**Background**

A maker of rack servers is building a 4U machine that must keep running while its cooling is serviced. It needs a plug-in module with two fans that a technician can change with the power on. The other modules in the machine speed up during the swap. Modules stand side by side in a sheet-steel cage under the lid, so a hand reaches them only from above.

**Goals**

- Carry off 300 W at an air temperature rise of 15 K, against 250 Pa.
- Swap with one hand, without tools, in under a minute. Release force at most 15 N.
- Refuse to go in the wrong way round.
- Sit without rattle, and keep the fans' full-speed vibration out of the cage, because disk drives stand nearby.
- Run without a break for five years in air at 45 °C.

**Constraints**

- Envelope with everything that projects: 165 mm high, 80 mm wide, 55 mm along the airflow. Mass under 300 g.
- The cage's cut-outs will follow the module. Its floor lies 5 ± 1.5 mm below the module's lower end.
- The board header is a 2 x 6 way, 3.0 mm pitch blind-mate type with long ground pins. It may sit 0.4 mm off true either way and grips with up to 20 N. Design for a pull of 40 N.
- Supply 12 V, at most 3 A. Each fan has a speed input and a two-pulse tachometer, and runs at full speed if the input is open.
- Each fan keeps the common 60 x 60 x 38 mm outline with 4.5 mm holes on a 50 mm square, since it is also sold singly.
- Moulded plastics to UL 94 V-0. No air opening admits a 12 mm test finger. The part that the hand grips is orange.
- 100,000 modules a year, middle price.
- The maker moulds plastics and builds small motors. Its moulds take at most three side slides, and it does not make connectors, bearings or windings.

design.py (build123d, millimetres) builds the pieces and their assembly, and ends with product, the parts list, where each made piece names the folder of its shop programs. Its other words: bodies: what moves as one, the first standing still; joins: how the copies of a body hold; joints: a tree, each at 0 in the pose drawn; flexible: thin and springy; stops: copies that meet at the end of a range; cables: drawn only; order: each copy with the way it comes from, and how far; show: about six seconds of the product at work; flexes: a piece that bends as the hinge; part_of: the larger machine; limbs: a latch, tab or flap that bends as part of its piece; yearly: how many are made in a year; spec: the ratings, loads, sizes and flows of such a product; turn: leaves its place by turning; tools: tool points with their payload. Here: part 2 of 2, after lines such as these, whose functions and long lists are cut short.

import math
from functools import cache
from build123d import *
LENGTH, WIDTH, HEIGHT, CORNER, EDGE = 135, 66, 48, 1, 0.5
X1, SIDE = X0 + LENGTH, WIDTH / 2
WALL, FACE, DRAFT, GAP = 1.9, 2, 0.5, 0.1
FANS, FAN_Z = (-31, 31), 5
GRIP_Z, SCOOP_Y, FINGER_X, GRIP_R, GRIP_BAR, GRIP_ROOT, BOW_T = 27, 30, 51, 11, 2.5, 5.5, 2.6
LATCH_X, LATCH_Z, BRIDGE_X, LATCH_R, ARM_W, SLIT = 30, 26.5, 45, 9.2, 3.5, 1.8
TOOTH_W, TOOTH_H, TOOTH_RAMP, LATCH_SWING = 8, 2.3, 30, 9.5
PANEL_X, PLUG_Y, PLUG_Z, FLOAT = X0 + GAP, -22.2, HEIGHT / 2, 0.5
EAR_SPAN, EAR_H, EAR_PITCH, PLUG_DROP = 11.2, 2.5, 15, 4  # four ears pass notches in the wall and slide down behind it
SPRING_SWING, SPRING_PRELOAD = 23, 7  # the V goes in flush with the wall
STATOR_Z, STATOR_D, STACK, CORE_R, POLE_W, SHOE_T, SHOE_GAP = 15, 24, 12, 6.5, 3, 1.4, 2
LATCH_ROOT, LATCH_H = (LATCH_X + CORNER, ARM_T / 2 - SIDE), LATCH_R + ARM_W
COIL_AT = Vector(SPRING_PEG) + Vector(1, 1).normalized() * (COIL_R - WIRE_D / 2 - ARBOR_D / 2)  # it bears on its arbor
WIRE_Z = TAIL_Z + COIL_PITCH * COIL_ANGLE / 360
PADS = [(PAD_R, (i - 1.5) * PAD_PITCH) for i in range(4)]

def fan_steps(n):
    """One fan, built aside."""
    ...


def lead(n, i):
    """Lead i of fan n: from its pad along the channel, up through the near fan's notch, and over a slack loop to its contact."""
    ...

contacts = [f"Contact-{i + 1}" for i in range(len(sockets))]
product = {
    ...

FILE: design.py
    "joints": [
        *({"name": f"fan {n}", "type": "hinge", "on": "carrier", "moves": f"rotor {n}", "at": [x, 0, FAN_Z + STATOR_Z], "axis": [0, 0, 1]}
          for n, x in enumerate(FANS, 1)),
        {"name": "ejector", "type": "hinge", "on": "carrier", "moves": "ejector", "at": [COIL_AT.X, COIL_AT.Y, WIRE_Z], "axis": [0, 0, -1],
         "range": [0, SPRING_SWING], "flexes": "Wire spring-1"}],

    "limbs": [  # the latch's arms bend along their length, not at the root alone
        {"name": "latch", "of": "Shell-1", "at": [*LATCH_ROOT, LATCH_Z], "axis": [0, 0, 1], "range": [0, LATCH_SWING],
         "box": [[LATCH_ROOT[0], -SIDE - TOOTH_H - 1, LATCH_Z - LATCH_H - EDGE], [X1, LATCH_H + GAP - SCOOP_Y, LATCH_Z + LATCH_H + EDGE]]}],
    "stops": [{"joint": "latch", "at": LATCH_SWING, "between": ["latch", "Cover-1"]}],
    "cables": [lead(n, i) for n in (1, 2) for i in range(len(PADS))],  # ground, 12 V, tachometer, speed
    "order": [
        {"put": ["Cover-1"]},
        {"put": ["Wire spring-1"], "turn": {"at": [COIL_AT.X, COIL_AT.Y, WIRE_Z], "axis": [0, 0, -1], "angle": SPRING_SWING + 6}, "from": [0, 0, 1], "travel": 50},
        *fan_steps(2), *fan_steps(1),  # the far fan's leads lie under the near fan
        {"group": "plug", "steps": [{"put": ["Plug-1"]}, {"put": contacts, "from": [1, 0, 0], "travel": 20}]},
        {"put": ["@plug"], "path": [[0, 0, PLUG_DROP], [-15, 0, 0]]},
        {"put": ["Shell-1"], "from": [0, 0, 1], "travel": 50}],
    "show": [
        {"move": {"ejector": SPRING_SWING, "latch": LATCH_SWING}, "seconds": 0.7}, {"move": {"latch": 0}, "seconds": 0.3},
        {"move": {"fan 1": 1800, "fan 2": 1800}, "seconds": 4, "steady": True},
        {"move": {"latch": LATCH_SWING}, "seconds": 0.5}, {"move": {"ejector": 0, "latch": 0}, "seconds": 0.5}],
    "spec": {
        "size": [146.5, 70.2, HEIGHT], "grams": 260, "volts": 12, "watts": 28,
        "mates": [["Fan frame-1", "fan 60"]],  # the bay is the server maker's own
        "loads": [*({"on": "Plug-1", "newtons": 40, "way": [way, 0, 0]} for way in (1, -1)), {"joint": "latch", "newtons": 30},
                  {"on": "Shell-1", "newtons": 40, "way": [-1, 0, 0], "at": [FINGER_X, -SIDE - 1, HEIGHT / 2]}],
        "swap": {"pull": [1, 0, 0], "grip": "Shell-1", "release": "latch", "tools": False},
        "air": {"in": [0, 0, 1], "watts": 300, "rise": 15},
        "amps": {f"Contact-{i}": 1.2 for i in (1, 2, 5, 6)}, "floats": {"Plug-1": FLOAT}},
}
